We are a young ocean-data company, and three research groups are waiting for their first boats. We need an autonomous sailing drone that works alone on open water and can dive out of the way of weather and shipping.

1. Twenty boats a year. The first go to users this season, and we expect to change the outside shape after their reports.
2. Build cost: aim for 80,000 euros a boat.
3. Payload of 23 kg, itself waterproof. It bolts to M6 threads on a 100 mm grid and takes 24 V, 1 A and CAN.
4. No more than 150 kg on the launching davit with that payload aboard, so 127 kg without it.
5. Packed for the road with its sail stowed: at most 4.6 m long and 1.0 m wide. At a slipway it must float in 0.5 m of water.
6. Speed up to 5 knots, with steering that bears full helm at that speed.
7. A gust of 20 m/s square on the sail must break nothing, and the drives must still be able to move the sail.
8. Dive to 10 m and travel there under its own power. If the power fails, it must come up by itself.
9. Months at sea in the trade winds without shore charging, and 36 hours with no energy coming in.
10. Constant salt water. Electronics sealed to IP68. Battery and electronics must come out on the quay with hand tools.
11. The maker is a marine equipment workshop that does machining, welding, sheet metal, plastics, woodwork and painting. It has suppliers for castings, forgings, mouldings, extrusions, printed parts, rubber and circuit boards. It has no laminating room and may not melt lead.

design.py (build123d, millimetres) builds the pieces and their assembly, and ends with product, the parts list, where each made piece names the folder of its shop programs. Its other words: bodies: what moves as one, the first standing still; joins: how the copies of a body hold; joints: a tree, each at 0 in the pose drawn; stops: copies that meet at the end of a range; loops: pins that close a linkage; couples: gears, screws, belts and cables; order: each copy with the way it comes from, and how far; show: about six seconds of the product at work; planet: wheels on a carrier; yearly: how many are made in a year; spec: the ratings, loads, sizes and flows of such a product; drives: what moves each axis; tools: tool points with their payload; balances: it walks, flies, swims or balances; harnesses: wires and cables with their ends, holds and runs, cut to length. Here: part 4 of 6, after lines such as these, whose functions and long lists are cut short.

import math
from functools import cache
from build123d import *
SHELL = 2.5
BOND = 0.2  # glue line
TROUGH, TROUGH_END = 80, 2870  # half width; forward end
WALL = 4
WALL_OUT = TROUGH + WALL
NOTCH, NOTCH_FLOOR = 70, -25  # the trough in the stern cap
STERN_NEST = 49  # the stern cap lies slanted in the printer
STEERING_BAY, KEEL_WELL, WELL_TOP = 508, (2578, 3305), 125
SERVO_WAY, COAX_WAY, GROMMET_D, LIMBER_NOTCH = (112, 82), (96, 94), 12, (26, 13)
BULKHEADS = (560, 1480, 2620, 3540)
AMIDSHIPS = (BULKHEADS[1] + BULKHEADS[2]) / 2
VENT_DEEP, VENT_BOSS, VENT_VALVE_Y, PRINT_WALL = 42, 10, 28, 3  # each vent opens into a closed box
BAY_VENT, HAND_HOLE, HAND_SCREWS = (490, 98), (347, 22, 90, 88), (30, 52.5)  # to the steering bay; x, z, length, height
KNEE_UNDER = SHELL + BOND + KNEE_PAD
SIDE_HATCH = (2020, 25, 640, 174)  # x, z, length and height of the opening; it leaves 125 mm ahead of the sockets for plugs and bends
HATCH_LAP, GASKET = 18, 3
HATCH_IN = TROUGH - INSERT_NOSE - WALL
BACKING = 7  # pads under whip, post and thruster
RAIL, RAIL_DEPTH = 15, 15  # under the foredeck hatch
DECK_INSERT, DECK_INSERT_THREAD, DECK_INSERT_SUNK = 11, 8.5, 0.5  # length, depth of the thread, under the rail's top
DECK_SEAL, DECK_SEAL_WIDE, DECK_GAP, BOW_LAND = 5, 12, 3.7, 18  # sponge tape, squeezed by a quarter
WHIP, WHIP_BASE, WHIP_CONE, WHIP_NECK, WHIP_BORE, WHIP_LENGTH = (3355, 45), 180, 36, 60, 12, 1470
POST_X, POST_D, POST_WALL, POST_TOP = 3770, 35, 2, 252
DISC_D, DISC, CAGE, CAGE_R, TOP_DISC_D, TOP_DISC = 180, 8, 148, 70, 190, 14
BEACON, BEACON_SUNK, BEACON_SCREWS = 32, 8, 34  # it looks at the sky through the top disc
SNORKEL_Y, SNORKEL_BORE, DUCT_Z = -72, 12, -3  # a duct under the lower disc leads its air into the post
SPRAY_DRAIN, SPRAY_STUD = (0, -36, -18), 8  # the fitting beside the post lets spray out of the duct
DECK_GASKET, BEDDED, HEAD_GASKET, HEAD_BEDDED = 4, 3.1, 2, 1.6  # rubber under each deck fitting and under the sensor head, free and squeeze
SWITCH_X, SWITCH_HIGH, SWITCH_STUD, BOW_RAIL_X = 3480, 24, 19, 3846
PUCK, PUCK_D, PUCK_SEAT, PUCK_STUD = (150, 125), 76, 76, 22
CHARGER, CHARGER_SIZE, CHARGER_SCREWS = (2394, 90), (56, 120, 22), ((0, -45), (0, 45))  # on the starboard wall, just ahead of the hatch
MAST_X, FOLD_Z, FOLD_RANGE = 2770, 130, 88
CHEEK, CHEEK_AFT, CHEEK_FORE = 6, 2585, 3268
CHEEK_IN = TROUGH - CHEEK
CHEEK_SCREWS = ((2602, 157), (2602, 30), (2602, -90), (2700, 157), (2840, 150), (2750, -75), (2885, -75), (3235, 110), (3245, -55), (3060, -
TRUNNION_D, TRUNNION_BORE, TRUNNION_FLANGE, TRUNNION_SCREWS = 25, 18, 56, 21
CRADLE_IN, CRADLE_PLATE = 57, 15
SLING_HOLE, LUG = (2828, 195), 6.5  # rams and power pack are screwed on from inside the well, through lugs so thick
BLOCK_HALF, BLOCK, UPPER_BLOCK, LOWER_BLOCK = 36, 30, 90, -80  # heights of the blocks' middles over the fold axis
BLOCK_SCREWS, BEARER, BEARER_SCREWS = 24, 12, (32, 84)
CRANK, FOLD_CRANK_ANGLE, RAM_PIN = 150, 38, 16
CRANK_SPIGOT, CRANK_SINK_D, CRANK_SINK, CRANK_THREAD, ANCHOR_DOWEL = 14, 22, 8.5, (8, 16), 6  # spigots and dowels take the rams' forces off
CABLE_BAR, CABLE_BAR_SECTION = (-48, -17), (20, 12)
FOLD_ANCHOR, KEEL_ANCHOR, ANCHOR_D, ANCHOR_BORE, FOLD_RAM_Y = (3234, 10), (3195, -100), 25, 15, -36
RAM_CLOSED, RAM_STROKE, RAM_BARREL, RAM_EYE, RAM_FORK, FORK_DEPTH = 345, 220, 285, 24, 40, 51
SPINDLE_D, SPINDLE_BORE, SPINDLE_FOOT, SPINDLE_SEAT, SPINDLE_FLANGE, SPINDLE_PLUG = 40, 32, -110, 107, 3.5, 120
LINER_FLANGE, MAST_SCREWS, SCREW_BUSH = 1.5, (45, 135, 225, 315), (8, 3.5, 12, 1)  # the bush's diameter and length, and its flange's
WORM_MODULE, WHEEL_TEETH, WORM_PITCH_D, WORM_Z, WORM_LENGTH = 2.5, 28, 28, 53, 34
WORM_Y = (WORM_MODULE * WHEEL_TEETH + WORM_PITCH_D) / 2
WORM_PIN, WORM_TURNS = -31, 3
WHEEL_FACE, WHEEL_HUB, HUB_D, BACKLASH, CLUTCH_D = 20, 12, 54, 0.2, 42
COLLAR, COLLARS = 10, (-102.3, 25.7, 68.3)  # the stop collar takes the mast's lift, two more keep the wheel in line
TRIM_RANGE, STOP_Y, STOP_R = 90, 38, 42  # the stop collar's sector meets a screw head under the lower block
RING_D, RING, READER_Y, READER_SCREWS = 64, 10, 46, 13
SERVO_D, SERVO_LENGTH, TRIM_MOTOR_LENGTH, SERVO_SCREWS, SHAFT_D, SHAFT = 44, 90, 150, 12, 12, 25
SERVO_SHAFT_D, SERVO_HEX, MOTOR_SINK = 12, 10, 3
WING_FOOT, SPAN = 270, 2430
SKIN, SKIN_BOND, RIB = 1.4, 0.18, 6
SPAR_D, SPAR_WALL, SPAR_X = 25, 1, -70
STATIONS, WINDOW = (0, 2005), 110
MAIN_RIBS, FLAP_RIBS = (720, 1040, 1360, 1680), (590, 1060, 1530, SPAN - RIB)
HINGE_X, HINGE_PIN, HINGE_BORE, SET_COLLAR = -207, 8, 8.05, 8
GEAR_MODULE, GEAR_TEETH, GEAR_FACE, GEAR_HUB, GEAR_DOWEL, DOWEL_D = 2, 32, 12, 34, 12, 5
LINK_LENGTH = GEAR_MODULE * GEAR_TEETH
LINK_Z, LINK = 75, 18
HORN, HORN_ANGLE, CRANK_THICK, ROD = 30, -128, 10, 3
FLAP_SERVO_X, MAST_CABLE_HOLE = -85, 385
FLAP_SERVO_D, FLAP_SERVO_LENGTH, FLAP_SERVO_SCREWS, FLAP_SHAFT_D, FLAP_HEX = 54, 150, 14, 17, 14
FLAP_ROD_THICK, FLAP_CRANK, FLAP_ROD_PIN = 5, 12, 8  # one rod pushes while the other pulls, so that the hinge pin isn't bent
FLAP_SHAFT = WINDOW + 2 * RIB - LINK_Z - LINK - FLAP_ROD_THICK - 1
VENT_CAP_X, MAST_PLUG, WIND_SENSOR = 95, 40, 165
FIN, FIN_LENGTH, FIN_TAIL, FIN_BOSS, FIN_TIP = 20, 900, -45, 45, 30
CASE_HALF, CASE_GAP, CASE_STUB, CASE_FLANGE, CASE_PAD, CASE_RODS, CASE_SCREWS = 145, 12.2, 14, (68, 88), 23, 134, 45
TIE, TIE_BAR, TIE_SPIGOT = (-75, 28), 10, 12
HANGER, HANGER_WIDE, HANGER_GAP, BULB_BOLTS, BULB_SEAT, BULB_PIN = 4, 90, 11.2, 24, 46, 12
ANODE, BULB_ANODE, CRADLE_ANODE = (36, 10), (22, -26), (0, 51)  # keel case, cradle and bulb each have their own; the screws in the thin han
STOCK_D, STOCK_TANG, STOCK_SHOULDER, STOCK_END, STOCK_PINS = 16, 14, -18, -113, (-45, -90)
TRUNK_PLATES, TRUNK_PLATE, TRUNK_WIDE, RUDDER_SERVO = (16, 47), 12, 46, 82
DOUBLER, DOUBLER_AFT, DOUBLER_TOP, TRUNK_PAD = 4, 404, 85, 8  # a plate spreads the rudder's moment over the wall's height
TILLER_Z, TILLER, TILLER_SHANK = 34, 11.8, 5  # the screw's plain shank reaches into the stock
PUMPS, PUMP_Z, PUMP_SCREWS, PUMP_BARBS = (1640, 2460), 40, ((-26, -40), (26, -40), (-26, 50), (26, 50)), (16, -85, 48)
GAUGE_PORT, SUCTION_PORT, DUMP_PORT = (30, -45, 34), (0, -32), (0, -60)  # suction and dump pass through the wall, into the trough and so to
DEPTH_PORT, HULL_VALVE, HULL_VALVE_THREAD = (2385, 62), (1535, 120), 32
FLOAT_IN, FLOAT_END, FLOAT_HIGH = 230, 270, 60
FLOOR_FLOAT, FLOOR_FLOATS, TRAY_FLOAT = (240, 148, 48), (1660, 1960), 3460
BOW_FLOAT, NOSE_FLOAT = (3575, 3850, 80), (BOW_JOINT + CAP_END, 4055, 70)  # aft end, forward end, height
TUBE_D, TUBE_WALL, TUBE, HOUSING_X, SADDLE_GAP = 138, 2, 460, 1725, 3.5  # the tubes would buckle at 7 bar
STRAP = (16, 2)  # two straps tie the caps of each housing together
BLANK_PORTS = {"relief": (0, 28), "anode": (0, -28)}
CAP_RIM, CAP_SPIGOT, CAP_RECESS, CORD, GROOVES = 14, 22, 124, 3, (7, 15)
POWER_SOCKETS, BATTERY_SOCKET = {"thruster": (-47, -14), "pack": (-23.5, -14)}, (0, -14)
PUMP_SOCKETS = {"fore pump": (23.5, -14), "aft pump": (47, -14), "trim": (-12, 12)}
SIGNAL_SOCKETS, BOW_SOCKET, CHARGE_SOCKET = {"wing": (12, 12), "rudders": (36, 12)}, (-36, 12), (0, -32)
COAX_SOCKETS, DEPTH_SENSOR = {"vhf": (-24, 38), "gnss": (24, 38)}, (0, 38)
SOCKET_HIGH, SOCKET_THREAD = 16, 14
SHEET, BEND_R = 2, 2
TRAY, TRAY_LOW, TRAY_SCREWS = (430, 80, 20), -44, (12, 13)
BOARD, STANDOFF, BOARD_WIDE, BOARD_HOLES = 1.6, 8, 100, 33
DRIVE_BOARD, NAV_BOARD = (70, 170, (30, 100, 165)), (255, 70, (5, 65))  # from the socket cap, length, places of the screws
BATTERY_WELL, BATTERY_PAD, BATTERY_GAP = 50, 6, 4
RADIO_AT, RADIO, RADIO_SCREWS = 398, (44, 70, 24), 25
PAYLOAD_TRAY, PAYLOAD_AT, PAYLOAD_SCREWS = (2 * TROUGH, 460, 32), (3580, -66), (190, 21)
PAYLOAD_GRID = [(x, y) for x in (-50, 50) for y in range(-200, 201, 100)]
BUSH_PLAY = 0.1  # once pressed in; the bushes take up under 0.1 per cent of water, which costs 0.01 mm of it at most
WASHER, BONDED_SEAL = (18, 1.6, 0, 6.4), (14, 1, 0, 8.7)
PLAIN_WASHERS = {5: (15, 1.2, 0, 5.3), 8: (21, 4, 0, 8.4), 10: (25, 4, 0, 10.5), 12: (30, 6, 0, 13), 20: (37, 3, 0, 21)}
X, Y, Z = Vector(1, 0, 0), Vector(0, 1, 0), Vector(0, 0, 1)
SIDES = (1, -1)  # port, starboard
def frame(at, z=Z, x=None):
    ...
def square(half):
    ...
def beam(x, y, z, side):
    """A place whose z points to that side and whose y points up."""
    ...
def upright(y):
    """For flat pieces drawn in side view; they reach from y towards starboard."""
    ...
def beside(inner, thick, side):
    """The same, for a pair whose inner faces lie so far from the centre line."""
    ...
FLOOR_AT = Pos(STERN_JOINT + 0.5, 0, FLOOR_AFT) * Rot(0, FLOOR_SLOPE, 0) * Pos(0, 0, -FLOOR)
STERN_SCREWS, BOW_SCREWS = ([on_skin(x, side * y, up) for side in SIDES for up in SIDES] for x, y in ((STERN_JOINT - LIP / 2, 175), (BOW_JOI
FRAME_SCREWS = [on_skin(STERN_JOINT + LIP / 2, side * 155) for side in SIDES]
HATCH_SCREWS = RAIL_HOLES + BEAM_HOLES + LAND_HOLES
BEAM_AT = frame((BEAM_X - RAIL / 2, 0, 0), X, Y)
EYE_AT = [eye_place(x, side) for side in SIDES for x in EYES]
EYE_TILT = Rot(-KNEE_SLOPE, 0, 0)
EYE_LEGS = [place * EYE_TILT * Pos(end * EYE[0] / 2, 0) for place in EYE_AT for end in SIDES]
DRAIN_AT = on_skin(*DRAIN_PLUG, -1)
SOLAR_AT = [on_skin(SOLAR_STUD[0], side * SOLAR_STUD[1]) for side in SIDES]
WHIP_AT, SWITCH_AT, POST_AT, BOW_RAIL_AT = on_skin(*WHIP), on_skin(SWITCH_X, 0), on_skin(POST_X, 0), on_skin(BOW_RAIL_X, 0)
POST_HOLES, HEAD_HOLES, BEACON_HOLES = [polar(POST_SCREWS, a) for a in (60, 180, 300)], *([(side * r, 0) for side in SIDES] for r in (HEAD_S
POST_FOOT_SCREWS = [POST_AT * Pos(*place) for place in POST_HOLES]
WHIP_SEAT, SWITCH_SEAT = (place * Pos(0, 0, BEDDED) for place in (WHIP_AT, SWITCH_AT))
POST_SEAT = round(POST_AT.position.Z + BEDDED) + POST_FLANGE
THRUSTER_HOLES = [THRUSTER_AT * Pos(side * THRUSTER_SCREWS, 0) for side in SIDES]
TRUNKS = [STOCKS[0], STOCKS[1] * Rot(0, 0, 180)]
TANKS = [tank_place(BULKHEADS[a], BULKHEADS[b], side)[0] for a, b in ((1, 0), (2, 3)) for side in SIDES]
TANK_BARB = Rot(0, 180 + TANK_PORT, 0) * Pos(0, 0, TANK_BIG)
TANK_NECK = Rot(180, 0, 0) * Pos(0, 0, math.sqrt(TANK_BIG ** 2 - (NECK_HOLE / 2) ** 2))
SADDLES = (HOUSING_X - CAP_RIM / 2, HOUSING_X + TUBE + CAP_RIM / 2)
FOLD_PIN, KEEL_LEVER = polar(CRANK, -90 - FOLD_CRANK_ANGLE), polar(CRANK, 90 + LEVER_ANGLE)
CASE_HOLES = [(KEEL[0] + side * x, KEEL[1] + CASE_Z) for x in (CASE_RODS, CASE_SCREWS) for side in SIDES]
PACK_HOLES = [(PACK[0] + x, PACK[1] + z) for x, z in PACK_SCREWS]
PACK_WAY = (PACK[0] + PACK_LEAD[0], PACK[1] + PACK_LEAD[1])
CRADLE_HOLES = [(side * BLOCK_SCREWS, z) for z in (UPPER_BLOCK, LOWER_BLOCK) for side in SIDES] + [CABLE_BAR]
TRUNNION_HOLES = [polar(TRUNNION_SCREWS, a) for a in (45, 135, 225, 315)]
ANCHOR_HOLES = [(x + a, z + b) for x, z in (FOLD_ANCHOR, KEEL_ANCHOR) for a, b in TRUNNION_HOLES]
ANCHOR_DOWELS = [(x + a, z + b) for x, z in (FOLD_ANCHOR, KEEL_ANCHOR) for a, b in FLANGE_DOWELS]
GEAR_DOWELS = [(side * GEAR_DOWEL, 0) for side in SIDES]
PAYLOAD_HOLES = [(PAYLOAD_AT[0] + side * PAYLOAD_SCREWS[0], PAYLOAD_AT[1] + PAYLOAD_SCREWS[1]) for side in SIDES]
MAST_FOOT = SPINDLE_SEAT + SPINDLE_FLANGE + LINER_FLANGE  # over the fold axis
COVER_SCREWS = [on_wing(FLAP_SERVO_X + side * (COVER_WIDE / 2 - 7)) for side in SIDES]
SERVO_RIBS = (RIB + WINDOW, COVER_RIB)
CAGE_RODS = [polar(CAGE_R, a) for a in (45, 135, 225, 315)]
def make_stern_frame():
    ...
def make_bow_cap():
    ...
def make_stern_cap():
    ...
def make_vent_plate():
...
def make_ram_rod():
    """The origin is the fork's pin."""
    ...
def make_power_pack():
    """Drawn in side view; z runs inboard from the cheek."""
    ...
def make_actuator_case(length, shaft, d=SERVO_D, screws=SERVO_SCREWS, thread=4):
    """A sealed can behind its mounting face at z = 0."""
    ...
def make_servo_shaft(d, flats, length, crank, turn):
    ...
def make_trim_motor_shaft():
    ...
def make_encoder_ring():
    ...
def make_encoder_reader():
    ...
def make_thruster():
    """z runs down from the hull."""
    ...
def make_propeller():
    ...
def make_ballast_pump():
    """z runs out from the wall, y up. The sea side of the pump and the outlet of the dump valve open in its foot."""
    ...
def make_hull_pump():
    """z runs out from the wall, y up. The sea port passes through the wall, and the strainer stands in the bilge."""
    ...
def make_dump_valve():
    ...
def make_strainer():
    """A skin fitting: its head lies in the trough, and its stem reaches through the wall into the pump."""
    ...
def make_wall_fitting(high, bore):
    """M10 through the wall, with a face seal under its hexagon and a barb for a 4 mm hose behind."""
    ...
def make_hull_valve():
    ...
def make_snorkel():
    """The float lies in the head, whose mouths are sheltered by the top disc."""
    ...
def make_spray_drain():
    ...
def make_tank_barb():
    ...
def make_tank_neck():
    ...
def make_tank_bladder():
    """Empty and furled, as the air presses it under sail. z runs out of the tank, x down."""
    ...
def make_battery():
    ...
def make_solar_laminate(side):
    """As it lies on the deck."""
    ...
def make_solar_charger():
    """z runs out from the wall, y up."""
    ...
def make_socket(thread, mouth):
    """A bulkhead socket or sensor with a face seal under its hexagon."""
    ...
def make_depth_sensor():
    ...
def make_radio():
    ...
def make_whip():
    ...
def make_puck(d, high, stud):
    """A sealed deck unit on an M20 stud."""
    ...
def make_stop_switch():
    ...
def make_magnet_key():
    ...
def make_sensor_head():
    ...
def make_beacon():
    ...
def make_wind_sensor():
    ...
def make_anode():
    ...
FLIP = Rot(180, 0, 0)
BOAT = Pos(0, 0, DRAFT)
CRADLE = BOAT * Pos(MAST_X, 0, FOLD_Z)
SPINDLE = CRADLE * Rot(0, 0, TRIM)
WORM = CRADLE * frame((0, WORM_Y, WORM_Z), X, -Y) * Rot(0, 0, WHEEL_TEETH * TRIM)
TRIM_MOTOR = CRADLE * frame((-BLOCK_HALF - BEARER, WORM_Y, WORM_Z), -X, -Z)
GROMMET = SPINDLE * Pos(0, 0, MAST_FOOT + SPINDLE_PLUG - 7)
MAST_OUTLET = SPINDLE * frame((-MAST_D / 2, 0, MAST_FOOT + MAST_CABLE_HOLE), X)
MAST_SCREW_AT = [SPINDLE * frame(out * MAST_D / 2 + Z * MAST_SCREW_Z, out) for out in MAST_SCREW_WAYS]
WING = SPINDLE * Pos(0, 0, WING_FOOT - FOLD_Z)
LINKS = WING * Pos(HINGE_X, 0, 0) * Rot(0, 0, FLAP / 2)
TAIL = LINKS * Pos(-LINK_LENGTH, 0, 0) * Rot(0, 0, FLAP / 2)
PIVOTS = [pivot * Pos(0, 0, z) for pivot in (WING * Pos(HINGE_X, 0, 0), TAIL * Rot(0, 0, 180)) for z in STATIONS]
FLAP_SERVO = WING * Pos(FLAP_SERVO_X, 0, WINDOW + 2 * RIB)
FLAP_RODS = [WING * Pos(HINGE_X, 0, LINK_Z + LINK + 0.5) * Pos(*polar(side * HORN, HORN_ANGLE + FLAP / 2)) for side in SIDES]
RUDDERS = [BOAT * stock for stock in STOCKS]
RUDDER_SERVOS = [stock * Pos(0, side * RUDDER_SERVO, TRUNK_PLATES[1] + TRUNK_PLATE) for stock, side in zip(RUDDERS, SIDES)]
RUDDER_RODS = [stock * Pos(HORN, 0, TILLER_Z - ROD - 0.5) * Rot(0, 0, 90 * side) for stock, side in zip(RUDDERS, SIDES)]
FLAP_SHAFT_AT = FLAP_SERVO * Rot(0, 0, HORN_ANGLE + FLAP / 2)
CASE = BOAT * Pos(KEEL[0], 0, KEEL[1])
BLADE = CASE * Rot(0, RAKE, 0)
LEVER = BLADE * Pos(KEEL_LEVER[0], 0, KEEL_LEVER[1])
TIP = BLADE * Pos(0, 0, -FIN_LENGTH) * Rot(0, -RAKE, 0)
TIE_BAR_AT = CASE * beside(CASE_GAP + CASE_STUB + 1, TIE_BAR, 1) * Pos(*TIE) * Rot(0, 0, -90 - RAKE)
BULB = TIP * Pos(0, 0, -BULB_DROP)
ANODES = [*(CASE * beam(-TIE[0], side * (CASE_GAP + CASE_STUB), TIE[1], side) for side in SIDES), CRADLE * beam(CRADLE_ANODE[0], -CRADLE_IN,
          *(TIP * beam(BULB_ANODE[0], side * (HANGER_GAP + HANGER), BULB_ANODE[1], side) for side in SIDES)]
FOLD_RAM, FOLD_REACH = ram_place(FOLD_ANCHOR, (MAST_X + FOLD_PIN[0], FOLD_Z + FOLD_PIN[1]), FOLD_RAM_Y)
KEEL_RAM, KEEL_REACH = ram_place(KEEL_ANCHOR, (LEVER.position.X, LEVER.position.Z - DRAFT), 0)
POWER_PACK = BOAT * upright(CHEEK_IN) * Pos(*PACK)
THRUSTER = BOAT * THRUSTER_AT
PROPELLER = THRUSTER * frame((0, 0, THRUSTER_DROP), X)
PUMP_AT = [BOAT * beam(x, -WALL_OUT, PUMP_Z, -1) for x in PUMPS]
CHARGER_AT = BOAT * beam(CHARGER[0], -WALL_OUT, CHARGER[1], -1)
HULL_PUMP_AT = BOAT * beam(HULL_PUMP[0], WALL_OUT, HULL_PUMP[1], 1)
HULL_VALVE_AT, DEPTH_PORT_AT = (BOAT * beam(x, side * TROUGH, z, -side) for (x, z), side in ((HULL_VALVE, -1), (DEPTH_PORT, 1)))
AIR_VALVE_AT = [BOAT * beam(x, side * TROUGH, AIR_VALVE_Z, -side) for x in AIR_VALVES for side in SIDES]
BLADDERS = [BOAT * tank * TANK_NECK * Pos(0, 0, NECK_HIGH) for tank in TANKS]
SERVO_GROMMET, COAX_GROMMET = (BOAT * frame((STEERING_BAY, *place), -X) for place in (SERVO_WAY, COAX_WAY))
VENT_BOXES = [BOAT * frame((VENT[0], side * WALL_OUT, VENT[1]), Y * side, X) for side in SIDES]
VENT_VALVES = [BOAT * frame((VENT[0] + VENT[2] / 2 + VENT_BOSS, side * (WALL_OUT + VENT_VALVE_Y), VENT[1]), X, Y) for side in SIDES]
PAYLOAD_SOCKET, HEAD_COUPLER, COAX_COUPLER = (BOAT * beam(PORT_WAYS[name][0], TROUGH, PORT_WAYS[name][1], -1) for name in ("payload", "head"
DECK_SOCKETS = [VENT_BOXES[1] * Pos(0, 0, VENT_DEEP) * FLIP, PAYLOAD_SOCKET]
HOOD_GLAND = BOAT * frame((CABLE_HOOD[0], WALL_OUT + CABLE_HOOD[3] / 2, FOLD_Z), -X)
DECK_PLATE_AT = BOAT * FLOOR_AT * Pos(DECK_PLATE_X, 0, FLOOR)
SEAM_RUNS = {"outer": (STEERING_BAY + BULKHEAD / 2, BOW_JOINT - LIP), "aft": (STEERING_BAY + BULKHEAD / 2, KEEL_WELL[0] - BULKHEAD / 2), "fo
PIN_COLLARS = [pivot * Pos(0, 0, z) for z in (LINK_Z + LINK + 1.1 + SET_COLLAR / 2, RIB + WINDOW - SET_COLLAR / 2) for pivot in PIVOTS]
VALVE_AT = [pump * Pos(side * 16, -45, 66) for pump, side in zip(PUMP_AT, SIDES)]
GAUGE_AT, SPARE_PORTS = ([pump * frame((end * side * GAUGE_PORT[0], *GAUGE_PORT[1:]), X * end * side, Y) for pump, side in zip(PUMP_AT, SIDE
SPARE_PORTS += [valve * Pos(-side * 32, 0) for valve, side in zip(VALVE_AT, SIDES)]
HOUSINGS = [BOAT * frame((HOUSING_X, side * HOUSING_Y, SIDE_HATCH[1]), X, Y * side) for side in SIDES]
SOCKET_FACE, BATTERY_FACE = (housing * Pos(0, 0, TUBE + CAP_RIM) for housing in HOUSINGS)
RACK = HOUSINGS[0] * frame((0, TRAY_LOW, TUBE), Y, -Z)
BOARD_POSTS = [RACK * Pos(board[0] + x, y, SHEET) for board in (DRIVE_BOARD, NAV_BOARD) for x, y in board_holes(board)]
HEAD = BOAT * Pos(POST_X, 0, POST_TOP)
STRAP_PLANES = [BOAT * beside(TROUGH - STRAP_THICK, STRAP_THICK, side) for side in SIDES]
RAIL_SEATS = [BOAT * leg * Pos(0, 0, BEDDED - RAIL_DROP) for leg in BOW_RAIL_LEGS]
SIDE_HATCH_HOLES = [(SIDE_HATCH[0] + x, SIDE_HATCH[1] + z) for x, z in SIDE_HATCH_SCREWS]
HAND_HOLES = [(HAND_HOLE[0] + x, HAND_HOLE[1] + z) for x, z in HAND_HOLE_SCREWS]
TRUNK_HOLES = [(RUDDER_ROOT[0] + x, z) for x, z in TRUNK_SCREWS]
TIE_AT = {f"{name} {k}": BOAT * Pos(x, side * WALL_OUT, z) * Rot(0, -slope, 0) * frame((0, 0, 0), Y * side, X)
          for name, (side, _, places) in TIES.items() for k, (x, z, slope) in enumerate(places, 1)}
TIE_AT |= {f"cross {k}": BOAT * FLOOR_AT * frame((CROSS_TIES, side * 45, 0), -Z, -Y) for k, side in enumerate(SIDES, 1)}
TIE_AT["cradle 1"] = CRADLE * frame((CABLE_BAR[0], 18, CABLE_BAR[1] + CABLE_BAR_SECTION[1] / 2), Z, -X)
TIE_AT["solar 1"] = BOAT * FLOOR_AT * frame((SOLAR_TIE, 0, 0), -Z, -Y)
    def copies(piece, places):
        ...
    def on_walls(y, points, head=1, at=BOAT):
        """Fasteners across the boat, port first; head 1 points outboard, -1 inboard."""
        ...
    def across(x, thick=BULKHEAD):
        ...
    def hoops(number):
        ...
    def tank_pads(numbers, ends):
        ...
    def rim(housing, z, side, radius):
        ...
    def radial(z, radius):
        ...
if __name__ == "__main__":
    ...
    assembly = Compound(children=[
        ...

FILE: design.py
        BOAT * Rot(-STERN_NEST, 0, 0) * make_stern_frame(),  # Stern frame-1
        BOAT * make_bow_cap(),  # Bow cap-1
        BOAT * Rot(-STERN_NEST, 0, 0) * make_stern_cap(),  # Stern cap-1
        BOAT * upright(NOTCH) * make_vent_plate(),  # Vent plate-1
        *copies(make_button_screw(4.2, 13), [BOAT * p for p in STERN_SCREWS + BOW_SCREWS + FRAME_SCREWS]),  # Cap screw
        BOAT * beside(TROUGH, WALL, 1) * make_port_wall(),  # Port wall-1
        BOAT * beside(TROUGH, WALL, -1) * make_starboard_wall(),  # Starboard wall-1
        *copies(make_wall_strap(), STRAP_PLANES),  # Wall strap
        *copies(make_seam_strap(), STRAP_PLANES),  # Seam strap
        BOAT * make_angle(*SEAM_RUNS["outer"], 1, 1),  # Port deck angle-1
        BOAT * make_angle(*SEAM_RUNS["outer"], -1, 1),  # Starboard deck angle-1
        BOAT * make_angle(*SEAM_RUNS["outer"], 1, -1),  # Port bilge angle-1
        BOAT * make_angle(*SEAM_RUNS["outer"], -1, -1),  # Starboard bilge angle-1
        BOAT * make_angle(*SEAM_RUNS["aft"], 1, -1, -1),  # Port aft angle-1
        BOAT * make_angle(*SEAM_RUNS["aft"], -1, -1, -1),  # Starboard aft angle-1
        BOAT * make_angle(*SEAM_RUNS["fore"], 1, -1, -1),  # Port fore angle-1
        BOAT * make_angle(*SEAM_RUNS["fore"], -1, -1, -1),  # Starboard fore angle-1
        *copies(make_vent_box(), VENT_BOXES),  # Vent box
        *copies(make_vent_valve(), VENT_VALVES),  # Vent valve
        *copies(make_plug(16, 10, 20, 6), [VENT_BOXES[0] * Pos(0, 0, VENT_DEEP) * FLIP, *SPARE_PORTS]),  # Blank plug
        *copies(make_deck_socket(), DECK_SOCKETS),  # Deck socket
        DECK_SOCKETS[0] * make_socket_plug(36),  # Run plug-1
        DECK_SOCKETS[1] * make_socket_plug(18),  # Sealing cap-1
        *copies(make_nut(16), [p * Pos(0, 0, -WALL) * FLIP for p in (PAYLOAD_SOCKET, HEAD_COUPLER)]),  # Socket nut
        HEAD_COUPLER * make_socket(16, 10),  # Head coupler-1
        COAX_COUPLER * make_socket(10, 5),  # Coax coupler-1
        COAX_COUPLER * Pos(0, 0, -WALL) * FLIP * make_nut(10, 5),  # Coupler nut-1
        BOAT * beam(MAST_X, WALL_OUT, FOLD_Z, 1) * make_cable_hood(),  # Cable hood-1
        HOOD_GLAND * make_plug(20, 9, 24, 22, 9.6),  # Hood gland-1
        BOAT * beam(MAST_X, -WALL_OUT, FOLD_Z, -1) * make_trunnion_cover(),  # Trunnion cover-1
        BOAT * beam(PACK_WAY[0], CHEEK_IN, PACK_WAY[1], 1) * make_pack_gasket(),  # Pack gasket-1
        BOAT * DRAIN_AT * make_plug(20, 15, 32, 5),  # Drain plug-1
        BOAT * DRAIN_AT * Pos(0, 0, -SHELL - 0.1) * FLIP * make_nut(20),  # Drain nut-1
        DECK_PLATE_AT * make_deck_plate(),  # Deck plate-1
        DECK_PLATE_AT * make_deck_plate_lid(),  # Deck plate lid-1
        BOAT * FLOOR_AT * make_trough_floor(),  # Trough floor-1
        across(STEERING_BAY)[0] * make_stern_dam(),  # Stern dam-1
        across(KEEL_WELL[0])[0] * make_keel_dam(),  # Keel dam-1
        across(KEEL_WELL[1])[0] * make_fore_dam(),  # Fore dam-1
        BOAT * BEAM_AT * make_hatch_beam(),  # Hatch beam-1
        BOAT * make_deck_seal(),  # Deck seal-1
        across(STEERING_BAY)[0] * make_stern_bulkhead(),  # Stern bulkhead-1
        across(STEERING_BAY)[1] * make_blind_bulkhead(),  # Blind bulkhead-1
        SERVO_GROMMET * make_plain(GROMMET_D, 8, -4, 5.4),  # Servo grommet-1
        COAX_GROMMET * make_plain(GROMMET_D, 8, -4, 2.5),  # Coax grommet-1
        *copies(make_steering_bulkhead(), across(BULKHEADS[0])),  # Steering bulkhead
        *copies(make_aft_bulkhead(), across(BULKHEADS[1])),  # Aft bulkhead
        *copies(make_mast_bulkhead(), across(BULKHEADS[2])),  # Mast bulkhead
        *copies(make_fore_bulkhead(), across(BULKHEADS[3])),  # Fore bulkhead
        *hoops(0),  # Hoop A
        *hoops(1),  # Hoop B
        *hoops(2),  # Hoop C
        *hoops(3),  # Hoop D
        *hoops(4),  # Hoop E
        *hoops(5),  # Hoop F
        *hoops(6),  # Hoop G
        *hoops(7),  # Hoop H
        *hoops(8),  # Hoop J
        *hoops(9),  # Hoop K
        *hoops(10),  # Hoop L
        *hoops(11),  # Hoop M
        *hoops(12),  # Hoop N
        *hoops(13),  # Hoop P
        *hoops(14),  # Hoop Q
        *hoops(15),  # Hoop R
        *hoops(16),  # Hoop S
        *hoops(17),  # Hoop T
        *hoops(18),  # Hoop U
        *hoops(19),  # Hoop V
        *hoops(20),  # Hoop W
        *hoops(21),  # Hoop X
        *hoops(22),  # Hoop Y
        *hoops(23),  # Hoop Z
        BOAT * beside(TROUGH - RAIL, RAIL, 1) * make_port_hatch_rail(),  # Port hatch rail-1
        BOAT * beside(TROUGH - RAIL, RAIL, -1) * make_starboard_hatch_rail(),  # Starboard hatch rail-1
        *copies(make_deck_insert(), [BOAT * p * Pos(0, 0, -SHELL - DECK_GAP - DECK_INSERT_SUNK) for p in HATCH_SCREWS]),  # Deck insert
        *copies(make_button_screw(4, 14), [BOAT * p for p in HATCH_SCREWS]),  # Deck screw
        *copies(make_side_hatch(), [BOAT * beside(HATCH_IN, WALL, side) * Pos(*SIDE_HATCH[:2]) for side in SIDES]),  # Side hatch
        *copies(make_hatch_gasket(), [BOAT * beside(TROUGH - GASKET, GASKET, side) * Pos(*SIDE_HATCH[:2]) for side in SIDES]),  # Hatch gasket
        *copies(make_hatch_insert(), on_walls(TROUGH, SIDE_HATCH_HOLES + HAND_HOLES, -1)),  # Hatch insert
        *copies(make_button_screw(4, 10), on_walls(HATCH_IN, SIDE_HATCH_HOLES, -1) + on_walls(HATCH_IN, HAND_HOLES, -1)),  # Hatch screw
        *copies(make_steering_cover(), [BOAT * beside(HATCH_IN, WALL, side) * Pos(*HAND_HOLE[:2]) for side in SIDES]),  # Steering cover
        *copies(make_lifting_eye(), [BOAT * p * EYE_TILT * Rot(0, 0, 90) for p in EYE_AT]),  # Lifting eye
        *copies(make_eye_knee(), [BOAT * p for p in EYE_AT]),  # Eye knee
        *copies(make_plain(*WASHER), [BOAT * leg * p for p in (Pos(0, 0, 0.1), Pos(0, 0, -KNEE_UNDER) * FLIP) for leg in EYE_LEGS]),  # Eye washer
        *copies(make_nut(6), [BOAT * leg * p * Pos(0, 0, WASHER[1]) for p in (Pos(0, 0, 0.1), Pos(0, 0, -KNEE_UNDER) * FLIP) for leg in EYE_LEGS]),  # Eye nut
        BOAT * Pos(PAYLOAD_AT[0], 0, PAYLOAD_AT[1]) * Rot(0, 0, 90) * make_payload_tray(),  # Payload tray-1
        *copies(make_button_screw(5, 14), on_walls(WALL_OUT, PAYLOAD_HOLES)),  # Payload screw
        *copies(make_nut(5), on_walls(TROUGH - SHEET, PAYLOAD_HOLES, -1)),  # Payload nut
        *copies(make_clinch_nut(), [BOAT * Pos(PAYLOAD_AT[0] + y, x, PAYLOAD_AT[1]) for x, y in PAYLOAD_GRID]),  # Clinch nut
        *copies(make_side_float(), [BOAT * Rot(a, 0, 0) * Pos(AMIDSHIPS, 0, -FLOAT_HIGH / 2) for a in (0, 180)]),  # Side float
        *copies(make_floor_float(), [BOAT * FLOOR_AT * Pos(x, 0, -FLOOR_FLOAT[2] / 2) for x in FLOOR_FLOATS]),  # Floor float
        BOAT * Pos(TRAY_FLOAT, 0, PAYLOAD_AT[1] - FLOOR_FLOAT[2] / 2) * make_tray_float(),  # Tray float-1
        *copies(make_bow_float(), [BOAT * Rot(a, 0, 0) * Pos(BOW_FLOAT[0], 0, -BOW_FLOAT[2] / 2) for a in (0, 180)]),  # Bow float
        BOAT * Pos(NOSE_FLOAT[0], 0, -NOSE_FLOAT[2] / 2) * make_nose_float(),  # Nose float-1
        *copies(make_tie_mount(), TIE_AT.values()),  # Tie mount

        BOAT * make_whip_pad(),  # Whip pad-1
        BOAT * make_post_pad(),  # Post pad-1
        *copies(make_deck_gasket(), [BOAT * p * Pos(0, 0, -DECK_GASKET) for p in (WHIP_SEAT, SWITCH_SEAT)]),  # Deck gasket
        BOAT * POST_AT * Pos(0, 0, BEDDED - DECK_GASKET) * make_post_gasket(),  # Post gasket-1
        BOAT * WHIP_SEAT * make_whip_base(),  # Whip base-1
        BOAT * WHIP_SEAT * Pos(0, 0, WHIP_BASE) * make_whip(),  # Whip-1
        BOAT * SWITCH_SEAT * make_stop_switch(),  # Stop switch-1
        BOAT * SWITCH_SEAT * Pos(0, 0, SWITCH_HIGH) * make_magnet_key(),  # Magnet key-1
        *copies(make_nut(20), [BOAT * p * Pos(0, 0, -SHELL - gap) * FLIP for p, gap in ((WHIP_AT, BACKING + 0.2), (SWITCH_AT, 0.1))]),  # Deck nut
        BOAT * Pos(*PUCK, PUCK_SEAT) * make_puck(PUCK_D, 16, PUCK_STUD),  # Antenna puck-1
        BOAT * Pos(*PUCK, PUCK_SEAT - 10) * FLIP * make_nut(20),  # Deck nut-3
        BOAT * Pos(POST_AT.position) * make_post_foot(),  # Post foot-1
        *copies(make_button_screw(4.2, 22), [BOAT * p * Pos(0, 0, -SHELL - BACKING - 0.4) * FLIP for p in POST_FOOT_SCREWS]),  # Post screw
        BOAT * Pos(POST_X, 0, POST_SEAT) * make_post(),  # Post-1
        HEAD * make_lower_disc(),  # Lower disc-1
        HEAD * Pos(0, 0, DISC) * make_head_gasket(),  # Head gasket-1
        HEAD * Pos(0, 0, DISC + HEAD_BEDDED) * make_sensor_head(),  # Sensor head-1
        HEAD * Pos(0, SNORKEL_Y, DISC) * make_snorkel(),  # Snorkel-1
        HEAD * Pos(SPRAY_DRAIN) * FLIP * make_spray_drain(),  # Spray drain-1
        HEAD * Pos(0, 0, DISC + CAGE + BEACON_SUNK) * FLIP * make_beacon(),  # Beacon-1
        *copies(make_button_screw(5, 14), [HEAD * Pos(x, y, DISC + CAGE + TOP_DISC) for x, y in BEACON_HOLES]),  # Beacon screw
        *copies(make_cage_rod(), [HEAD * Pos(x, y, DISC) for x, y in CAGE_RODS]),  # Cage rod
        HEAD * Pos(0, 0, DISC + CAGE) * make_top_disc(),  # Top disc-1
        *copies(make_button_screw(5, 20), [HEAD * Pos(x, y) * FLIP for x, y in CAGE_RODS + HEAD_HOLES]),  # Lower disc screw
        *copies(make_button_screw(5, 25), [HEAD * Pos(x, y, DISC + CAGE + TOP_DISC) for x, y in CAGE_RODS]),  # Top disc screw
        BOAT * BOW_RAIL_AT * make_bow_rail(),  # Bow rail-1
        *copies(make_plain(14, DECK_GASKET, -DECK_GASKET, 5.8), RAIL_SEATS),  # Rail seal
        *copies(make_plain(*WASHER), RAIL_SEATS),  # Rail washer
        *copies(make_nut(6), [seat * p for p in (Pos(0, 0, WASHER[1]), Pos(0, 0, -BEDDED - SHELL - BACKING - 0.55) * FLIP) for seat in RAIL_SEATS]),  # Rail nut

        *copies(make_cheek(), [BOAT * beside(CHEEK_IN, CHEEK, side) for side in SIDES]),  # Cheek
        *copies(make_plain(*WASHER), on_walls(WALL_OUT, CHEEK_SCREWS)),  # Cheek washer
        *copies(make_button_screw(6, 12), on_walls(WALL_OUT + WASHER[1], CHEEK_SCREWS)),  # Cheek screw
        *copies(make_bush(TRUNNION_D, 28, 11.5, 35, 1.5), on_walls(CHEEK_IN, [(MAST_X, FOLD_Z)], -1)),  # Fold bush
        *copies(make_anchor_bar(), [BOAT * beam(x, -CHEEK_IN, z, 1) for x, z in (FOLD_ANCHOR, KEEL_ANCHOR)]),  # Anchor bar
        *copies(make_anchor_flange(), on_walls(CHEEK_IN, [FOLD_ANCHOR, KEEL_ANCHOR], -1)),  # Anchor flange
        *copies(make_button_screw(5, 12), on_walls(CHEEK_IN - LUG, ANCHOR_HOLES, -1)),  # Anchor screw
        *copies(make_plain(ANCHOR_DOWEL, 12), on_walls(CHEEK_IN - LUG, ANCHOR_DOWELS)),  # Anchor dowel
        *copies(make_plain(4, 16, -16), [p * frame((-ANCHOR_D / 2 - 16, 0, LUG / 2), -X) for p in on_walls(CHEEK_IN, [FOLD_ANCHOR, KEEL_ANCHOR], -1)]),  # Anchor set screw
        *copies(make_keel_ram_sleeve(), on_walls(CHEEK_IN - LUG, [KEEL_ANCHOR], -1)),  # Keel ram sleeve
        on_walls(CHEEK_IN - LUG, [FOLD_ANCHOR], -1)[0] * make_long_ram_sleeve(),  # Long ram sleeve-1
        on_walls(CHEEK_IN - LUG, [FOLD_ANCHOR], -1)[1] * make_short_ram_sleeve(),  # Short ram sleeve-1
        *copies(make_ram_barrel(), [BOAT * FOLD_RAM, BOAT * KEEL_RAM]),  # Ram barrel
        *copies(make_ram_rod(), [BOAT * FOLD_RAM * Pos(0, 0, FOLD_REACH), BOAT * KEEL_RAM * Pos(0, 0, KEEL_REACH)]),  # Ram rod
        POWER_PACK * make_power_pack(),  # Power pack-1
        *copies(make_button_screw(5, 12), on_walls(CHEEK_IN - LUG, PACK_HOLES, -1)[:4]),  # Pack screw

        CRADLE * beside(CRADLE_IN, CRADLE_PLATE, 1) * make_port_cradle_plate(),  # Port cradle plate-1
        CRADLE * beside(CRADLE_IN, CRADLE_PLATE, -1) * make_starboard_cradle_plate(),  # Starboard cradle plate-1
        *copies(make_trunnion(), on_walls(CRADLE_IN, [(0, 0)], -1, CRADLE)),  # Trunnion
        *copies(make_button_screw(5, 14), on_walls(CRADLE_IN - 5, TRUNNION_HOLES, -1, CRADLE)),  # Trunnion screw
        CRADLE * Pos(0, 0, UPPER_BLOCK) * make_upper_block(),  # Upper block-1
        CRADLE * Pos(0, 0, LOWER_BLOCK) * make_lower_block(),  # Lower block-1
        *copies(make_bush(SPINDLE_D, 44, 30, 52, 2), [CRADLE * Pos(0, 0, UPPER_BLOCK + BLOCK / 2), CRADLE * Pos(0, 0, LOWER_BLOCK - BLOCK / 2) * FLIP]),  # Mast bush
        *copies(make_plain(5, 24), on_walls(CRADLE_IN - 11, [(0, UPPER_BLOCK), (0, LOWER_BLOCK)], at=CRADLE)),  # Cradle dowel
        *copies(make_cap_screw(6, 20), on_walls(CRADLE_IN + 8, CRADLE_HOLES, at=CRADLE)),  # Cradle screw
        CRADLE * beam(FOLD_PIN[0], -CRADLE_IN - SPIGOT_LENGTH, FOLD_PIN[1], 1) * make_crank_pin(),  # Crank pin-1
        CRADLE * beam(FOLD_PIN[0], CRADLE_IN, FOLD_PIN[1], -1) * make_crank_sleeve(),  # Crank sleeve-1
        *copies(make_plain(*PLAIN_WASHERS[8]), on_walls(CRADLE_IN + CRADLE_PLATE - CRANK_SINK, [FOLD_PIN], at=CRADLE)),  # Crank pin washer
        *copies(make_button_screw(8, 16), on_walls(CRADLE_IN + CRADLE_PLATE - CRANK_SINK + PLAIN_WASHERS[8][1], [FOLD_PIN], at=CRADLE)),  # Crank pin screw
        CRADLE * beam(CABLE_BAR[0], -CRADLE_IN, CABLE_BAR[1], 1) * make_cable_bar(),  # Cable bar-1
        *copies(make_worm_bearer(), [CRADLE * frame((x, 0, 0), X, Y) for x in (-BLOCK_HALF - BEARER, BLOCK_HALF)]),  # Worm bearer
        *copies(make_cap_screw(8, 30), [CRADLE * frame((-end * (BLOCK_HALF + BEARER), side * BEARER_SCREWS[0], BEARER_SCREWS[1]), X * -end) for end, side in square(1)]),  # Bearer screw
        *copies(make_bush(16, 18, 12, 24, 1), [CRADLE * frame((-end * BLOCK_HALF, WORM_Y, WORM_Z), X * end) for end in SIDES]),  # Worm bush
        TRIM_MOTOR * make_actuator_case(TRIM_MOTOR_LENGTH, SHAFT_D),  # Trim motor-1

        WORM * frame((0, 0, -BLOCK_HALF - BEARER), -Z, Y) * make_trim_motor_shaft(),  # Trim motor shaft-1
        *copies(make_button_screw(4, 16), [TRIM_MOTOR * Pos(x, y, MOTOR_SINK - BEARER) * FLIP for x, y in square(SERVO_SCREWS)]),  # Motor screw
        WORM * make_worm(),  # Worm-1
        WORM * frame((0, -10, WORM_PIN), Y) * make_plain(4, 20),  # Worm pin-1
        SPINDLE * Pos(0, 0, WORM_Z) * make_worm_wheel(),  # Worm wheel-1
        SPINDLE * make_spindle(),  # Spindle-1
        GROMMET * make_spindle_grommet(),  # Spindle grommet-1
        SPINDLE * Pos(0, 0, WORM_Z - WHEEL_HUB / 2) * make_plain(CLUTCH_D + 0.04, 30, -15, SPINDLE_D - 0.09),  # Tolerance ring-1
        *copies(make_collar(), [SPINDLE * Pos(0, 0, z) for z in COLLARS[1:]]),  # Collar
        SPINDLE * Pos(0, 0, COLLARS[0]) * make_stop_collar(),  # Stop collar-1
        CRADLE * Pos(0, STOP_Y, LOWER_BLOCK - BLOCK / 2) * FLIP * make_cap_screw(8, 16),  # Stop screw-1
        *copies(make_button_screw(6, 12), [p for z in COLLARS for p in radial(z, HUB_D / 2)]),  # Hub screw
        SPINDLE * Pos(0, 0, LOWER_BLOCK + BLOCK / 2 + 1) * make_encoder_ring(),  # Encoder ring-1
        radial(LOWER_BLOCK + (BLOCK + RING) / 2 + 1, SPINDLE_D / 2 + 10)[0] * make_plain(4, 10, -10),  # Ring set screw-1
        CRADLE * Pos(0, 0, LOWER_BLOCK + BLOCK / 2) * make_encoder_reader(),  # Encoder reader-1
        *copies(make_cap_screw(3, 16), [CRADLE * Pos(side * READER_SCREWS, READER_Y, LOWER_BLOCK + BLOCK / 2 + RING + 1) for side in SIDES]),  # Reader screw

        SPINDLE * Pos(0, 0, MAST_FOOT) * make_mast(),  # Mast-1
        MAST_OUTLET * make_plain(16, 5, 0, 12),  # Mast grommet-1
        SPINDLE * Pos(0, 0, MAST_FOOT) * make_mast_liner(),  # Mast liner-1
        *copies(make_screw_bush(), MAST_SCREW_AT),  # Screw bush
        *copies(make_button_screw(6, 10), [p * Pos(0, 0, SCREW_BUSH[3]) for p in MAST_SCREW_AT]),  # Mast screw
        WING * make_port_wing_skin(),  # Port wing skin-1
        WING * make_starboard_wing_skin(),  # Starboard wing skin-1
        WING * nose_strip(*NOSE_STRIPS["Wing nose strip"]),  # Wing nose strip-1
        *copies(make_wing_hinge_rib(), [WING * Pos(0, 0, z) for z in (*STATIONS, STATIONS[1] + RIB + WINDOW)]),  # Wing hinge rib
        *copies(make_servo_rib(), [WING * Pos(0, 0, z) for z in SERVO_RIBS]),  # Servo rib
        WING * make_servo_cover(),  # Servo cover-1
        *copies(make_hinge_patch(), [WING * Pos(0, 0, STATIONS[1] + RIB + WINDOW / 2) * Rot(turn, 0, 0) for turn in (0, 180)]),  # Hinge patch
        *copies(make_button_screw(3, 8), [WING * Pos(0, 0, z) * p for p in COVER_SCREWS for z in SERVO_RIBS]),  # Cover screw
        *copies(make_wing_rib(), [WING * Pos(0, 0, z) for z in MAIN_RIBS]),  # Wing rib
        WING * Pos(0, 0, SPAN - RIB) * make_tip_rib(),  # Tip rib-1
        WING * Pos(0, 0, SPAN) * make_mast_plug(),  # Mast plug-1
        WING * Pos(0, 0, SPAN + MAST_PLUG) * make_wind_sensor(),  # Wind sensor-1
        WING * Pos(VENT_CAP_X, 0, SPAN) * make_vent_cap(),  # Vent cap-1
        TAIL * Pos(SPAR_X, 0, 0) * make_flap_spar(),  # Flap spar-1
        *copies(make_plain(SPAR_D - 2 * SPAR_WALL - BOND, 12, 0, 5), [TAIL * Pos(SPAR_X, 0, 0), TAIL * Pos(SPAR_X, 0, SPAN) * FLIP]),  # Spar plug
        TAIL * make_port_flap_skin(),  # Port flap skin-1
        TAIL * make_starboard_flap_skin(),  # Starboard flap skin-1
        TAIL * Pos(0, 0, RIB + WINDOW) * nose_strip(*NOSE_STRIPS["Flap nose strip"]),  # Flap nose strip-1
        TAIL * Pos(0, 0, STATIONS[1] + RIB + WINDOW) * nose_strip(*NOSE_STRIPS["Flap tip strip"]),  # Flap tip strip-1
        *copies(make_flap_hinge_rib(), [TAIL * Pos(0, 0, z + up) for z in STATIONS for up in (0, RIB + WINDOW)]),  # Flap hinge rib
        *copies(make_flap_rib(), [TAIL * Pos(0, 0, z) for z in FLAP_RIBS]),  # Flap rib
        *copies(make_hinge_pin(), PIVOTS),  # Hinge pin
        *copies(make_foot_gear(), [p * Pos(0, 0, RIB) for p in PIVOTS[::2]]),  # Foot gear
        *copies(make_hinge_gear(), [p * Pos(0, 0, RIB) for p in PIVOTS[1::2]]),  # Hinge gear
        *copies(make_plain(DOWEL_D, 20), [p * Pos(*place) for p in PIVOTS for place in GEAR_DOWELS]),  # Gear dowel
        *copies(make_set_collar(), PIN_COLLARS),  # Set collar
        *copies(make_plain(4, 5, -5), [p * frame((0, HINGE_PIN / 2 + 5, 0), Y) for p in PIN_COLLARS]),  # Collar set screw
        LINKS * Pos(0, 0, LINK_Z) * make_foot_link(),  # Foot link-1
        LINKS * Pos(0, 0, STATIONS[1] + LINK_Z) * make_upper_link(),  # Upper link-1
        *copies(make_bush(HINGE_PIN, 10, 7.5, 15, 1), [LINKS * Pos(x, 0, z + LINK_Z) * p for z in STATIONS for p in (Pos(0, 0, LINK), FLIP) for x in (0, -LINK_LENGTH)]),  # Link bush
        *copies(make_flap_rod(), FLAP_RODS),  # Flap rod
        *copies(make_plain(FLAP_ROD_PIN + 2, FLAP_ROD_THICK, 0, FLAP_ROD_PIN), [p * Pos(x, 0) for p in FLAP_RODS for x in (0, FLAP_SERVO_X - HINGE_X)]),  # Flap rod bush
        *copies(make_shoulder_screw(FLAP_ROD_PIN, FLAP_ROD_THICK + 1, 6, 11), [FLAP_SHAFT_AT * Pos(side * HORN, 0, -FLAP_SHAFT) * FLIP for side in SIDES] + [p * Pos(0, 0, -0.5) for p in FLAP_RODS]),  # Flap rod screw
        FLAP_SERVO * make_actuator_case(FLAP_SERVO_LENGTH, FLAP_SHAFT_D, FLAP_SERVO_D, FLAP_SERVO_SCREWS, 5),  # Flap servo-1
        FLAP_SHAFT_AT * make_servo_shaft(FLAP_SHAFT_D, FLAP_HEX, FLAP_SHAFT, FLAP_CRANK, 0),  # Flap servo shaft-1
        FLAP_SHAFT_AT * Pos(0, 0, -FLAP_SHAFT) * make_flap_crank(),  # Flap crank-1
        *copies(make_button_screw(5, 16), [FLAP_SERVO * Pos(x, y, -RIB) * FLIP for x, y in square(FLAP_SERVO_SCREWS)]),  # Flap servo screw

        *copies(make_actuator_case(SERVO_LENGTH, SERVO_SHAFT_D), RUDDER_SERVOS),  # Servo
        *copies(make_servo_shaft(SERVO_SHAFT_D, SERVO_HEX, SHAFT, CRANK_THICK, 30), RUDDER_SERVOS),  # Servo shaft
        *copies(make_servo_crank(), [p * Pos(0, 0, -SHAFT) for p in RUDDER_SERVOS]),  # Servo crank
        *copies(make_plain(5, 6, -6), [p * frame((-SERVO_HEX / 2 - 5.98, 0, CRANK_THICK / 2 - SHAFT), -X) for p in RUDDER_SERVOS]),  # Crank set screw
        FLAP_SHAFT_AT * frame((0, FLAP_HEX / 2 + 5.98, FLAP_CRANK / 2 - FLAP_SHAFT), Y) * make_plain(5, 6, -6),  # Crank set screw-3
        *copies(make_shoulder_screw(6, ROD + 1, 5, 8), [p * Pos(HORN, 0, z) * FLIP for places, z in ((RUDDER_SERVOS, -SHAFT), (RUDDERS, TILLER_Z)) for p in places]),  # Rod screw
        *copies(make_button_screw(4, 20), [p * Pos(x, y, -TRUNK_PLATE) * FLIP for p in RUDDER_SERVOS for x, y in square(SERVO_SCREWS)]),  # Rudder servo screw
        *copies(make_rudder(), RUDDERS),  # Rudder
        *copies(make_rudder_stock(), RUDDERS),  # Rudder stock
        *copies(make_plain(4, 40), [p * frame((-19, 0, z), X) for p in RUDDERS for z in STOCK_PINS]),  # Rudder dowel
        *copies(make_rudder_trunk(), [BOAT * p for p in TRUNKS]),  # Rudder trunk
        *copies(make_trunk_doubler(), [BOAT * beside(WALL_OUT, DOUBLER, side) for side in SIDES]),  # Trunk doubler
        *copies(make_plain(*PLAIN_WASHERS[5]), on_walls(TROUGH, TRUNK_HOLES, -1)),  # Trunk washer
        *copies(make_button_screw(5, 25), on_walls(TROUGH - PLAIN_WASHERS[5][1], TRUNK_HOLES, -1)),  # Trunk screw
        *copies(make_nut(5), on_walls(WALL_OUT + DOUBLER + TRUNK_PAD, TRUNK_HOLES)),  # Trunk nut
        *copies(make_bush(STOCK_D, 18, 12, 24, 1), [p * q for p in RUDDERS for q in (Pos(0, 0, TRUNK_PLATES[0] + TRUNK_PLATE), Pos(0, 0, TRUNK_PLATES[1]) * FLIP)]),  # Stock bush
        *copies(make_stock_sleeve(), [p * Pos(0, 0, TILLER_Z) * FLIP for p in RUDDERS]),  # Stock sleeve
        *copies(make_tiller(), [p * Pos(0, 0, TILLER_Z) for p in RUDDERS]),  # Tiller
        *copies(make_cap_screw(5, 30), [p * frame((-13, 0, TILLER_Z + TILLER / 2), -X) for p in RUDDERS]),  # Tiller screw
        *copies(make_rudder_rod(), RUDDER_RODS),  # Rudder rod
        *copies(make_plain(8, ROD, 0, 6), [p * Pos(x, 0) for p in RUDDER_RODS for x in (0, RUDDER_SERVO)]),  # Rod bush
        THRUSTER * make_thruster(),  # Thruster-1
        PROPELLER * make_propeller(),  # Propeller-1
        BOAT * make_thruster_pad(),  # Thruster pad-1
        *copies(make_cap_screw(6, 20), [BOAT * p * Pos(0, 0, -SHELL - BACKING - 0.03) * FLIP for p in THRUSTER_HOLES]),  # Thruster screw

        *copies(make_keel_case(), on_walls(0, [(0, 0)], at=CASE)),  # Keel case
        *copies(make_plain(8, 185, -185), on_walls(92.5, CASE_HOLES[:2])[:2]),  # Case rod
        *copies(make_plain(*BONDED_SEAL), on_walls(TROUGH, CASE_HOLES)),  # Case seal
        *copies(make_nut(8), on_walls(TROUGH + BONDED_SEAL[1], CASE_HOLES[:2])),  # Case nut
        *copies(make_cap_screw(8, 20), on_walls(TROUGH + BONDED_SEAL[1], CASE_HOLES[2:])),  # Case screw
        *copies(make_anode(), ANODES),  # Anode
        *copies(make_button_screw(8, 20), [p * Pos(0, 0, ANODE[1]) for p in ANODES[:3]]),  # Anode screw
        *copies(make_button_screw(8, 14), [p * Pos(0, 0, ANODE[1]) for p in ANODES[3:]]),  # Bulb anode screw
        BLADE * upright(0) * make_keel_fin(),  # Keel fin-1
        *copies(make_keel_bush(), on_walls(FIN / 2, [(0, 0)], at=CASE)),  # Keel bush
        CASE * upright(-CASE_GAP - CASE_STUB) * make_keel_pin(),  # Keel pin-1
        CASE * beam(0, CASE_GAP + CASE_STUB, 0, 1) * make_plain(*PLAIN_WASHERS[20]),  # Keel pin washer-1
        CASE * beam(0, CASE_GAP + CASE_STUB + PLAIN_WASHERS[20][1], 0, 1) * make_nut(20),  # Keel pin nut-1
        LEVER * upright(FIN / 2) * make_plain(RAM_PIN + 2, FIN, 0, RAM_PIN + BUSH_PLAY / 2),  # Lever bush-1
        LEVER * beam(0, RAM_FORK / 2, 0, 1) * make_ram_pin(),  # Ram pin-1
        LEVER * upright(-RAM_FORK / 2) * make_plain(*PLAIN_WASHERS[12]),  # Ram pin washer-1
        LEVER * upright(-RAM_FORK / 2 - PLAIN_WASHERS[12][1]) * make_nut(12),  # Ram pin nut-1
        *copies(make_bush(BULB_PIN, 14, 9, 20, 1), on_walls(FIN / 2, [(0, 0)], at=TIP)),  # Tip bush
        TIP * upright(-HANGER_GAP - HANGER) * make_bulb_pin(),  # Bulb pin-1
        TIP * beam(0, HANGER_GAP + HANGER, 0, 1) * make_plain(*PLAIN_WASHERS[10]),  # Bulb pin washer-1
        TIP * beam(0, HANGER_GAP + HANGER + PLAIN_WASHERS[10][1], 0, 1) * make_nut(10),  # Bulb pin nut-1
        *copies(make_hanger(), [TIP * beside(HANGER_GAP, HANGER, side) for side in SIDES]),  # Hanger
        BULB * upright(0) * make_hanger_block(),  # Hanger block-1
        *copies(make_bulb_half(), [BULB * frame((0, 0, 0), Y * side, X) for side in SIDES]),  # Bulb half
        *copies(make_cap_screw(12, 110), [BULB * beam(side * BULB_BOLTS, -BULB_SEAT, 0, -1) for side in SIDES]),  # Bulb bolt
        *copies(make_nut(12), [BULB * beam(side * BULB_BOLTS, BULB_SEAT, 0, 1) for side in SIDES]),  # Bulb nut
        TIE_BAR_AT * make_tie_bar(),  # Tie bar-1
        *copies(make_plain(12, TIE_BAR, 0, 10), [TIE_BAR_AT, TIE_BAR_AT * Pos(FIN_LENGTH, 0)]),  # Tie bush
        TIP * beam(TIE[0], HANGER_GAP + HANGER, TIE[1], 1) * make_tie_boss(),  # Tie boss-1
        *copies(make_shoulder_screw(10, 12, 8, 13), [p * beam(TIE[0], CASE_GAP + CASE_STUB, TIE[1], 1) for p in (CASE, TIP)]),  # Tie screw

        *copies(make_ballast_tank(), [BOAT * p for p in TANKS]),  # Ballast tank
        *copies(make_tank_barb(), [BOAT * p * TANK_BARB for p in TANKS]),  # Tank barb
        *copies(make_tank_neck(), [BOAT * p * TANK_NECK for p in TANKS]),  # Tank neck
        *copies(make_tank_bladder(), BLADDERS),  # Tank bladder
        *copies(make_large_tank_pad(), tank_pads((1, 2), (-1, 1))),  # Large tank pad
        *copies(make_small_tank_pad(), tank_pads((0, 3), (1, -1))),  # Small tank pad
        *copies(make_ballast_pump(), PUMP_AT),  # Ballast pump
        *copies(make_dump_valve(), VALVE_AT),  # Dump valve
        *copies(make_strainer(), [p * Pos(*SUCTION_PORT, -WALL) * FLIP for p in PUMP_AT]),  # Strainer
        *copies(make_plug(16, SOCKET_THREAD, 20, 6, 10), [p * Pos(*DUMP_PORT, -WALL) * FLIP for p in PUMP_AT]),  # Dump outlet
        *copies(make_plug(16, 10, 22, 40), GAUGE_AT),  # Tank gauge
        *copies(make_wall_fitting(8, 0), AIR_VALVE_AT),  # Air valve
        DEPTH_PORT_AT * make_wall_fitting(5, 2),  # Depth port-1
        *copies(make_nut(10, 5), [p * Pos(0, 0, -WALL) * FLIP for p in (*AIR_VALVE_AT, DEPTH_PORT_AT)]),  # Fitting nut
        HULL_VALVE_AT * make_hull_valve(),  # Hull valve-1
        HULL_VALVE_AT * Pos(0, 0, -WALL) * FLIP * make_nut(HULL_VALVE_THREAD),  # Hull valve nut-1
        *copies(make_plain(15, WASHER[1], 0, 5.3), [p * Pos(x, y, -WALL) * FLIP for p in PUMP_AT for x, y in PUMP_SCREWS]),  # Pump washer
        *copies(make_button_screw(5, 14), [p * Pos(x, y, -WALL - WASHER[1]) * FLIP for p in PUMP_AT for x, y in PUMP_SCREWS]),  # Pump screw
        HULL_PUMP_AT * make_hull_pump(),  # Hull pump-1
        HULL_PUMP_AT * Pos(0, 0, -WALL) * FLIP * make_nut(20),  # Sea port nut-1

        *copies(make_housing_tube(), HOUSINGS),  # Housing tube
        *copies(make_blank_cap(), [p * FLIP for p in HOUSINGS]),  # Blank cap
        HOUSINGS[0] * Pos(0, 0, TUBE) * make_socket_cap(),  # Socket cap-1
        HOUSINGS[1] * Pos(0, 0, TUBE) * make_battery_cap(),  # Battery cap-1
        *copies(make_o_ring(), [p * Pos(0, 0, z) for p in HOUSINGS for z in (*GROOVES, *(TUBE - g for g in GROOVES))]),  # O-ring
        *copies(make_cap_strap(), [rim(p, -CAP_RIM / 2, side, TUBE_D / 2) for p in HOUSINGS for side in SIDES]),  # Cap strap
        *copies(make_button_screw(6, 10), [rim(p, x - HOUSING_X, side, TUBE_D / 2 + STRAP[1]) for p in HOUSINGS for side in SIDES for x in SADDLES]),  # Strap screw
        *copies(make_plug(10, SOCKET_THREAD, 16, 10), [p * FLIP * Pos(*BLANK_PORTS["relief"], CAP_RIM) for p in HOUSINGS]),  # Relief valve
        *copies(make_plug(10, 10, 30, 10), [p * FLIP * Pos(*BLANK_PORTS["anode"], CAP_RIM) for p in HOUSINGS]),  # Plug anode
        *copies(make_saddle(), [p * Pos(0, 0, x - HOUSING_X) for p in HOUSINGS for x in SADDLES]),  # Saddle
        *copies(make_plain(*WASHER), on_walls(HATCH_IN, [(x, SIDE_HATCH[1]) for x in SADDLES], -1)),  # Saddle washer
        *copies(make_button_screw(6, 16), on_walls(HATCH_IN - WASHER[1], [(x, SIDE_HATCH[1]) for x in SADDLES], -1)),  # Saddle screw
        HOUSINGS[1] * Pos(0, 0, CAP_SPIGOT) * make_battery(),  # Battery-1
        HOUSINGS[1] * Pos(0, 0, CAP_SPIGOT + BATTERY_GAP - BATTERY_PAD) * make_battery_pad(),  # Battery pad-1
        BOAT * make_solar_laminate(1),  # Port solar laminate-1
        BOAT * make_solar_laminate(-1),  # Starboard solar laminate-1
        *copies(make_nut(16), [BOAT * p * Pos(0, 0, -SHELL - BOND) * FLIP for p in SOLAR_AT]),  # Solar nut
        CHARGER_AT * make_solar_charger(),  # Solar charger-1
        *copies(make_plain(15, WASHER[1], 0, 5.3), [CHARGER_AT * Pos(x, y, -WALL) * FLIP for x, y in CHARGER_SCREWS]),  # Charger washer
        *copies(make_button_screw(5, 14), [CHARGER_AT * Pos(x, y, -WALL - WASHER[1]) * FLIP for x, y in CHARGER_SCREWS]),  # Charger screw
        *copies(make_socket(16, 10), [SOCKET_FACE * Pos(*p) for p in POWER_SOCKETS.values()]),  # Power socket
        *copies(make_socket(16, 10), [SOCKET_FACE * Pos(*BATTERY_SOCKET), BATTERY_FACE]),  # Battery socket
        SOCKET_FACE * Pos(*BOW_SOCKET) * make_socket(16, 10),  # Bow socket-1
        *copies(make_socket(16, 10), [SOCKET_FACE * Pos(*p) for p in PUMP_SOCKETS.values()]),  # Pump socket
        *copies(make_socket(16, 10), [SOCKET_FACE * Pos(*p) for p in SIGNAL_SOCKETS.values()] + [BATTERY_FACE * Pos(*CHARGE_SOCKET)]),  # Signal socket
        *copies(make_socket(10, 5), [SOCKET_FACE * Pos(*p) for p in COAX_SOCKETS.values()]),  # Coax socket
        SOCKET_FACE * Pos(*DEPTH_SENSOR) * make_depth_sensor(),  # Depth sensor-1
        RACK * Pos(TRAY[0] / 2, 0, 0) * make_board_tray(),  # Board tray-1
        *copies(make_button_screw(4, 8), [RACK * frame((SHEET, side * TRAY_SCREWS[0], TRAY_SCREWS[1]), X) for side in SIDES]),  # Tray screw
        HOUSINGS[0] * Pos(0, 0, TUBE - TRAY[0] - RIB) * make_tray_disc(),  # Tray disc-1
        *copies(make_button_screw(4, 14), [RACK * frame((TRAY[0] - SHEET, side * TRAY_SCREWS[0], TRAY_SCREWS[1]), -X) for side in SIDES]),  # Tray disc screw
        *copies(make_nut(4), [RACK * frame((TRAY[0] + RIB, side * TRAY_SCREWS[0], TRAY_SCREWS[1]), X) for side in SIDES]),  # Tray disc nut
        *copies(make_standoff(), BOARD_POSTS),  # Standoff
        *copies(make_nut(3), [p * Pos(0, 0, -SHEET) * FLIP for p in BOARD_POSTS]),  # Standoff nut
        RACK * Pos(DRIVE_BOARD[0], 0, SHEET + STANDOFF) * make_drive_board(),  # Drive board-1
        RACK * Pos(NAV_BOARD[0], 0, SHEET + STANDOFF) * make_navigation_board(),  # Navigation board-1
        *copies(make_button_screw(3, 6), [p * Pos(0, 0, STANDOFF + BOARD) for p in BOARD_POSTS]),  # Board screw
        RACK * Pos(RADIO_AT, 0, SHEET) * make_radio(),  # Radio-1
        *copies(make_button_screw(4, 8), [RACK * Pos(RADIO_AT, side * RADIO_SCREWS, 0) * FLIP for side in SIDES]),  # Radio screw
    ])


# ======================================================== The product
def at(place, x=0, y=0, z=0):
    return [round(v, 3) for v in (place * Pos(x, y, z)).position]


def way(place, direction=Z):
    return [round(v, 6) for v in (place * Pos(direction)).position - place.position]


def n(name, first=1, last=None):
    """The copies of a piece from first to last."""
    return [f"{name}-{k}" for k in range(first, (last or first) + 1)]


def one(*names):
    return [f"{name}-1" for name in names]
